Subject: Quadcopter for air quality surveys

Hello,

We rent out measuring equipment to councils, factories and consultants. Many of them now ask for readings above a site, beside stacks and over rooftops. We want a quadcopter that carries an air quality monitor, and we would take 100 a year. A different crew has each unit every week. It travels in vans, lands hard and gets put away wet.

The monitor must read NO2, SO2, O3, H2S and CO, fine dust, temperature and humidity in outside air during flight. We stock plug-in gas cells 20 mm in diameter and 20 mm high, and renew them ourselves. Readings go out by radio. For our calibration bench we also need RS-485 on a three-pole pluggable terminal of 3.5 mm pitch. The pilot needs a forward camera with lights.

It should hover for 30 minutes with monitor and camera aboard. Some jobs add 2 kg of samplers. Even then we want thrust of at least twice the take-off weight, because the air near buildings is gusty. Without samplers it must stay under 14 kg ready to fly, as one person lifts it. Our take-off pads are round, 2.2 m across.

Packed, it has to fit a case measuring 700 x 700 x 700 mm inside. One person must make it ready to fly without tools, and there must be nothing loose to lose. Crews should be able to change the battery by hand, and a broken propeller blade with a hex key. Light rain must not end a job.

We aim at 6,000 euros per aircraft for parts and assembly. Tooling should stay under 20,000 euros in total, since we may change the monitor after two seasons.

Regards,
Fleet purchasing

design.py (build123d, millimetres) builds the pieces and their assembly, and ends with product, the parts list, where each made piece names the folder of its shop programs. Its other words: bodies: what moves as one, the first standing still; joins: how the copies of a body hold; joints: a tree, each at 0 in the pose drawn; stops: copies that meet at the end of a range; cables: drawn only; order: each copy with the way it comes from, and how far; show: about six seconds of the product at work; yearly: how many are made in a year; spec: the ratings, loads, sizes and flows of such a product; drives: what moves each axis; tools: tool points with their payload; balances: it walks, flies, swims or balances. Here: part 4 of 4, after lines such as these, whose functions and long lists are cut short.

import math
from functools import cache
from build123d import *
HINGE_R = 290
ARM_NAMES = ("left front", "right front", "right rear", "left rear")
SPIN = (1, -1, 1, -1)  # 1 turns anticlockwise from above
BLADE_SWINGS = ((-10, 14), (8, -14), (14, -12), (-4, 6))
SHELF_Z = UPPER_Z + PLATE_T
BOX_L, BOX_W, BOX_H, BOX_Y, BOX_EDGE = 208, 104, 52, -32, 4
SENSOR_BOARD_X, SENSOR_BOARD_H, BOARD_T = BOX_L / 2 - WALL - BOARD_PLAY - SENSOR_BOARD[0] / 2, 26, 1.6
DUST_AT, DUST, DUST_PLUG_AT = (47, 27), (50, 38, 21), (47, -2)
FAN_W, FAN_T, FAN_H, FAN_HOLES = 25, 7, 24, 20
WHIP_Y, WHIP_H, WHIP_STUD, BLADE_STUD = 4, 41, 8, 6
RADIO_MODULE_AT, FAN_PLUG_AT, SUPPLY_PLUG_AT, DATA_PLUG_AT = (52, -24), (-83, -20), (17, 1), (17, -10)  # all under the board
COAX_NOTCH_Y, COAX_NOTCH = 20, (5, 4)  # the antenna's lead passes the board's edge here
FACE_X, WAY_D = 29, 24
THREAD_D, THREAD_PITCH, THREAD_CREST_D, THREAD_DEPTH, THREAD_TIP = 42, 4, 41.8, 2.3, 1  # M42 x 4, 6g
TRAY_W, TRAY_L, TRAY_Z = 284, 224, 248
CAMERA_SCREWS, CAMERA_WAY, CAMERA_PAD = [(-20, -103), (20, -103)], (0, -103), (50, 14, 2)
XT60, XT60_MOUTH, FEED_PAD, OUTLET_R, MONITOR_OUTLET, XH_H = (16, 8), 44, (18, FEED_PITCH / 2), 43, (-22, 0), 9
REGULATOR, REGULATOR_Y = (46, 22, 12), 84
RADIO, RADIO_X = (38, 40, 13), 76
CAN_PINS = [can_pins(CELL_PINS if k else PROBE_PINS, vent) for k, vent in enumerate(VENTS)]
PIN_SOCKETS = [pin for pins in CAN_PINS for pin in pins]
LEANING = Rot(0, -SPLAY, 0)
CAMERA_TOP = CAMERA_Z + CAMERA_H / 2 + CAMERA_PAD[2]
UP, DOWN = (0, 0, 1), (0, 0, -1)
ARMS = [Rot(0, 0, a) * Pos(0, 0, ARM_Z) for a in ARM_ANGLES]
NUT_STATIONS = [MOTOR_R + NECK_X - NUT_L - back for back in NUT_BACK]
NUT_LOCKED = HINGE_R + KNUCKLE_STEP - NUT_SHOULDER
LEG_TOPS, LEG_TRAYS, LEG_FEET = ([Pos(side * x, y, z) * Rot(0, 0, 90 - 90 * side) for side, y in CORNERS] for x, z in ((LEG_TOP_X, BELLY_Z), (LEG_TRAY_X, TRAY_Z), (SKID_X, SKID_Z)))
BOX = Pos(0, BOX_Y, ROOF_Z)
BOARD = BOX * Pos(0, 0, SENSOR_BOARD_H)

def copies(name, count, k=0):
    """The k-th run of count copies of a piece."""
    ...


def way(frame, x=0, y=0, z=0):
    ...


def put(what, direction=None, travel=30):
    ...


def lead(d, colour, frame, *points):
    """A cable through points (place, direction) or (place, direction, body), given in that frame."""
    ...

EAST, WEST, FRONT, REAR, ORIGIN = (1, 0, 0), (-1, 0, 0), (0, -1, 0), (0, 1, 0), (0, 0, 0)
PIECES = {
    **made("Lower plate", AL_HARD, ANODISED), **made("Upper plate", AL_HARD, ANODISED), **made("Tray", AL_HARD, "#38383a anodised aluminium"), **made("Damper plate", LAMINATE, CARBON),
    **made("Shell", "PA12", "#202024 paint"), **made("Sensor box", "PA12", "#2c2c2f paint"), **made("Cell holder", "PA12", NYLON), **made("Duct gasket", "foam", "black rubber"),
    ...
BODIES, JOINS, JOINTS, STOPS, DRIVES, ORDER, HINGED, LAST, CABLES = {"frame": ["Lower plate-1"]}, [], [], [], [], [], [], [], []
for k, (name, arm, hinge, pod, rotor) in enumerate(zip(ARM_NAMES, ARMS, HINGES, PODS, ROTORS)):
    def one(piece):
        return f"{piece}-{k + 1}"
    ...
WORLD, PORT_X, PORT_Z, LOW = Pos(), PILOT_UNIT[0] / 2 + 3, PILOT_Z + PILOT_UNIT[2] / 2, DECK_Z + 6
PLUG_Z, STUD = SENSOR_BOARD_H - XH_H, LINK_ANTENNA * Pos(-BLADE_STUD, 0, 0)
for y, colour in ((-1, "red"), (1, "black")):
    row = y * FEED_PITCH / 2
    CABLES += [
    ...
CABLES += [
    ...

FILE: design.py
    lead(3, "red", WORLD, ((REGULATOR[0] / 2, 6 - REGULATOR_Y, LOW), EAST), ((37, -78, LOW + 14), UP), ((36, -76, SHELF_Z - 2), UP), ((54, -60, SHELF_Z + 14), (1, 1, 0)),
         ((RADIO_X - 8, -RADIO[1] / 2, SHELF_Z + 7), REAR)),

    lead(2.5, "red", WORLD, ((-REGULATOR[0] / 2, -REGULATOR_Y, LOW), WEST), ((-35, -REGULATOR_Y - 5, LOW + 11), (0, -0.5, 1)), ((-17, CAMERA_WAY[1], LOW + 20), EAST),
         ((-1.5, CAMERA_WAY[1], LOW), DOWN), ((-1.5, CAMERA_WAY[1], CAMERA_TOP), DOWN)),
    lead(2.5, "black", WORLD, ((1.5, CAMERA_WAY[1], CAMERA_TOP), UP), ((1.5, CAMERA_WAY[1], SHELF_Z), UP), ((30, -90, SHELF_Z + 20), (1, 0.5, 0)), ((RADIO_X, -45, SHELF_Z + 10), (0.2, 1, -0.2)),
         ((RADIO_X + 2, -RADIO[1] / 2, SHELF_Z + 7), REAR)),
    # in the sensor box the leads of antenna and fan hang past the board, and are plugged in under it once it is screwed up
    lead(1.5, "black", BOX, ((RADIO_MODULE_AT[0] - 6, RADIO_MODULE_AT[1] + 6.5, SENSOR_BOARD_H - 3), DOWN), ((58, -10, 14), (1, 0.7, 0)), ((88, COAX_NOTCH_Y, 12), EAST),
         ((99.5, COAX_NOTCH_Y, SENSOR_BOARD_H - 3), UP), ((99.5, COAX_NOTCH_Y, SENSOR_BOARD_H + 4), UP), ((90, COAX_NOTCH_Y - 1, WHIP_H - 1), (-1, -0.3, 0.2)),
         ((83, WHIP_Y + 7, WHIP_H), FRONT), ((90, WHIP_Y, WHIP_H), EAST), ((BOX_L / 2 - WHIP_STUD, WHIP_Y, WHIP_H), EAST)),
    lead(1.5, "red", BOX, ((-98, -FAN_W / 2, FAN_H - 5), FRONT), ((-97, -30, 12), (0.2, -1, -0.5)), ((-89, -37, 7), EAST), ((FAN_PLUG_AT[0], -29, 7), REAR), ((*FAN_PLUG_AT, PLUG_Z), UP)),
    lead(2, "white", BOARD, ((DUST_AT[0] - 16, DUST_AT[1] - DUST[1] / 2, BOARD_T + 15), FRONT), ((DUST_AT[0] - 8, DUST_PLUG_AT[1], BOARD_T + 17), EAST), ((*DUST_PLUG_AT, BOARD_T + XH_H), DOWN))]

LEG_WAYS = [way(foot * LEANING, 0, 0, -1) for foot in LEG_FEET]
PINCH_SCREWS, PINCH_NUTS = copies("Pinch screw", 24), copies("Pinch nut", 24)
EDGINGS = [*copies("Plate grommet", 2), *copies("Arm window edging", 4), "Side window edging-1"]
CANS, CELL_SOCKETS = ["Climate probe-1", *copies("Gas cell", 5)], copies("Cell socket", len(PIN_SOCKETS))
ORDER += [
    put("Lower plate-1"), put("Feed grommet-1", UP, 10), *[put(f"@{name} root", UP, 50) for name in ARM_NAMES], put(copies("Lower screw", 12), DOWN), put(copies("Plate spacer", 4), UP, 50),
    put(copies("Leg socket", 4), DOWN), put(copies("Leg screw", 16), DOWN, 20), put(copies("Leg nut", 8), UP, 50)]
for k, down in enumerate(LEG_WAYS):
    leg = f"Leg-{k + 1}"
    JOINS += [[leg, f"{piece}-{k + 1}", "clamp"] for piece in ("Leg socket", "Tray clamp", "Skid tee")]
    JOINS += [[leg, f"{piece}-{k + 1}", "glue"] for piece in ("Leg socket", "Skid tee")]  # both ends are bonded as they are pinched, so that a landing can't draw them
    JOINS += [[f"Skid-{k // 2 + 1}", f"Skid tee-{k + 1}", "glue"], [f"Foam sleeve-{k + 1}", f"Skid-{k // 2 + 1}", "press"], [f"Skid plug-{k + 1}", f"Skid-{k // 2 + 1}", "press"],
              [f"Clamp insert-{k + 1}", f"Tray clamp-{k + 1}", "press"]]  # the insert is knurled and set hot
    ORDER += [{"group": f"clamp {k + 1}", "steps": [put(f"Tray clamp-{k + 1}"), put(f"Clamp insert-{k + 1}", DOWN, 15)]}, put(leg, down, 70), put(f"@clamp {k + 1}", down, 300)]
for k in (0, 1):
    front, rear = 2 * k + 1, 2 * k + 2
    ORDER += [
        {"group": f"skid {k + 1}", "steps": [put(f"Skid-{k + 1}"), *[put(f"{piece}-{n}", end, travel) for piece, travel in (("Skid tee", 220), ("Foam sleeve", 150), ("Skid plug", 20))
                                                                     for n, end in ((front, FRONT), (rear, REAR))]]},
        put(f"@skid {k + 1}", LEG_WAYS[2 * k], 40)]
ORDER += [put(PINCH_SCREWS[:16], FRONT, 20), put(PINCH_NUTS[:16], REAR, 10)]
for k, foot in enumerate(LEG_FEET):
    ORDER += [put(PINCH_SCREWS[16 + 2 * k:18 + 2 * k], way(foot * LEANING, 1), 20), put(PINCH_NUTS[16 + 2 * k:18 + 2 * k], way(foot * LEANING, -1), 10)]
ORDER += [
    {"group": "tray", "steps": [put("Tray-1"), put("Battery mat-1", UP), put("Plug holder-1", UP), put(copies("Holder screw", 2), DOWN), put("Main socket-1", UP)]},
    put("@tray", DOWN, 260), put(copies("Tray screw", 4), DOWN), *HINGED,
    {"group": "camera", "steps": [put("Camera-1"), put(copies("Camera lamp", 2), FRONT, 10)]},
    put("Camera spacer-1", DOWN, 20), put("@camera", FRONT, 60), put(copies("Camera screw", 2), UP),
    {"group": "power board", "steps": [put("Power board-1"), put(copies("Arm socket", 4), UP)]},
    put(copies("Board pillar", 4), UP, 50), put("@power board", UP, 50), put(copies("Power board screw", 4), UP, 50), put(copies("Power board nut", 4), DOWN, 15),
    *[put(f"Arm plug-{k + 1}", way(arm, 1), 12) for k, arm in enumerate(ARMS)], put(["Regulator 12 V-1", "Regulator 5 V-1"], UP, 50),
    {"group": "upper deck", "steps": [put("Upper plate-1"), put(EDGINGS, UP, 10), put(copies("Damper", 4), UP, 15), put("Damper plate-1", UP, 15), put("Flight controller-1", UP),
                                      put(copies("Signal plug", 5), WEST, 10), put(copies("Signal plug", 5, 1), EAST, 10), put(["Radio link-1", "Monitor regulator-1"], UP)]},
    put("@upper deck", UP), put(copies("Upper screw", 20), UP),
    {"group": "shell", "steps": [put("Shell-1"), put(copies("Shell insert", 4), DOWN, 10), put(copies("Shell insert", 7)[4:], UP, 10), put("Arming switch-1", REAR, 25),
                                 put("Link antenna-1", EAST, 15), put("Antenna nut-1", WEST, 15)]},
    put("@shell", UP, 100), put(copies("Shell screw", 4), DOWN, 15), put("Riser grommet-1", UP, 15),
    {"group": "sensor board", "steps": [
        put("Sensor board-1"), put(["Terminal header-1", *CELL_SOCKETS], UP), put("Particle module-1", UP), put("Duct gasket-1", REAR, 10), put(CANS, UP)]},
    {"group": "monitor", "steps": [
        put("Sensor box-1"), put(copies("Vent membrane", 6), DOWN, 60), put("Cell holder-1", DOWN, 60), put(copies("Monitor screw", 2), UP),
        put("Sampling fan-1", DOWN, 50), put(copies("Fan screw", 2), WEST), put("Monitor antenna-1", EAST, 15), put("Antenna nut-2", WEST, 15),
        put("@sensor board", DOWN, 60), put(copies("Monitor screw", 6)[2:], DOWN, 40), put("Terminal plug-1", EAST, 15)]},
    put("@monitor", UP), put(copies("Box screw", 3), UP, 15),
    put("Mast foot-1", UP), put("Mast strap-1", DOWN), put(copies("Mast screw", 2), UP), put(copies("Mast nut", 2), DOWN, 40),
    put("Mast-1", UP), put("Puck seat-1", UP), put("GNSS puck-1", UP), {"put": ["Mast tie-1"], "in_place": "tied"},
    {"group": "battery", "steps": [put("Battery-1"), put("Battery end pad-1", FRONT, 10)]},
    put("@battery", FRONT, 220), {"put": copies("Battery strap", 2), "in_place": "threaded"}, put("Battery plug-1", WEST, 15), *LAST]
JOINS += [
    *[[c, "Shell-1", "press"] for c in copies("Shell insert", 7)],  # knurled and set hot
    *[[c, "Upper plate-1", "snap"] for c in EDGINGS], ["Battery mat-1", "Tray-1", "glue"],
    ["Feed grommet-1", "Lower plate-1", "snap"], ["Arming switch-1", "Shell-1", "snap"],
    ["Riser grommet-1", "Shell-1", "press"], ["Duct gasket-1", "Particle module-1", "glue"], *[[c, "Sensor box-1", "glue"] for c in copies("Vent membrane", 6)],
    ["Main socket-1", "Plug holder-1", "glue"], ["Battery plug-1", "Main socket-1", "press"], ["Battery end pad-1", "Battery-1", "glue"],
    *[[c, "Battery-1", "tie"] for c in copies("Battery strap", 2)],
    ["Mast-1", "Mast foot-1", "glue"], ["Puck seat-1", "Mast-1", "glue"], ["Mast tie-1", "Mast-1", "tie"],
    ["GNSS puck-1", "Puck seat-1", "glue"], ["Regulator 12 V-1", "Lower plate-1", "glue"], ["Regulator 5 V-1", "Lower plate-1", "glue"], ["Radio link-1", "Upper plate-1", "glue"],
    ["Monitor regulator-1", "Upper plate-1", "glue"], ["Flight controller-1", "Damper plate-1", "glue"],
    ["Particle module-1", "Sensor board-1", "glue"],  # these seven units sit on adhesive tape
    *[[c, p, "snap"] for c in copies("Damper", 4) for p in ("Upper plate-1", "Damper plate-1")],
    *[[c, "Flight controller-1", "press"] for c in copies("Signal plug", 10)],  # each plug has its own latch
    *[[c, "Sensor board-1", "solder"] for c in CELL_SOCKETS],
    *[[can, c, "press"] for can, c in zip([can for can, pins in zip(CANS, CAN_PINS) for _ in pins], CELL_SOCKETS)],  # the cans pull out to be renewed
    ["Terminal header-1", "Sensor board-1", "solder"], ["Terminal plug-1", "Terminal header-1", "press"]]

STRAIGHT = {f"{name} blade {n + 1}": -swing for name, swings in zip(ARM_NAMES, BLADE_SWINGS) for n, swing in enumerate(swings)}
LOCKED = {f"{name} lock.slide": r - NUT_LOCKED for name, r in zip(ARM_NAMES, NUT_STATIONS)}
ON_THREAD = HINGE_R + FACE_X - NUT_LOCKED
THRUST = 93  # newtons of one rotor at full throttle

product = {
    "name": "Air quality monitoring quadcopter",
    "yearly": 100,
    "pieces": PIECES,
    "bodies": BODIES,
    "joins": JOINS,
    "joints": JOINTS,
    "stops": STOPS,
    "drives": DRIVES,
    "balances": True,
    "tools": [{"on": "Tray-1", "at": [0, 0, TRAY_Z], "payload_kg": 2}],
    "cables": CABLES,
    "order": ORDER,
    "show": [
        {"move": STRAIGHT | {f"{name} fold": 55 for name in ARM_NAMES}, "seconds": 1},
        {"move": {f"{name} fold": 0 for name in ARM_NAMES}, "seconds": 1},
        {"move": {joint: at - ON_THREAD for joint, at in LOCKED.items()}, "seconds": 0.7},
        {"move": LOCKED | {f"{name} lock.turn": 360 * ON_THREAD / THREAD_PITCH for name in ARM_NAMES}, "seconds": 0.8},
        {"move": {f"{name} rotor": 1800 * spin for name, spin in zip(ARM_NAMES, SPIN)}, "seconds": 3, "steady": True}],
    "spec": {"grams": 13800, "volts": 44.4, "watts": 1980, "run_hours": 0.5,
             "loads": [{"on": bell, "newtons": THRUST, "way": list(UP)} for bell in copies("Bell", 4)]},
}
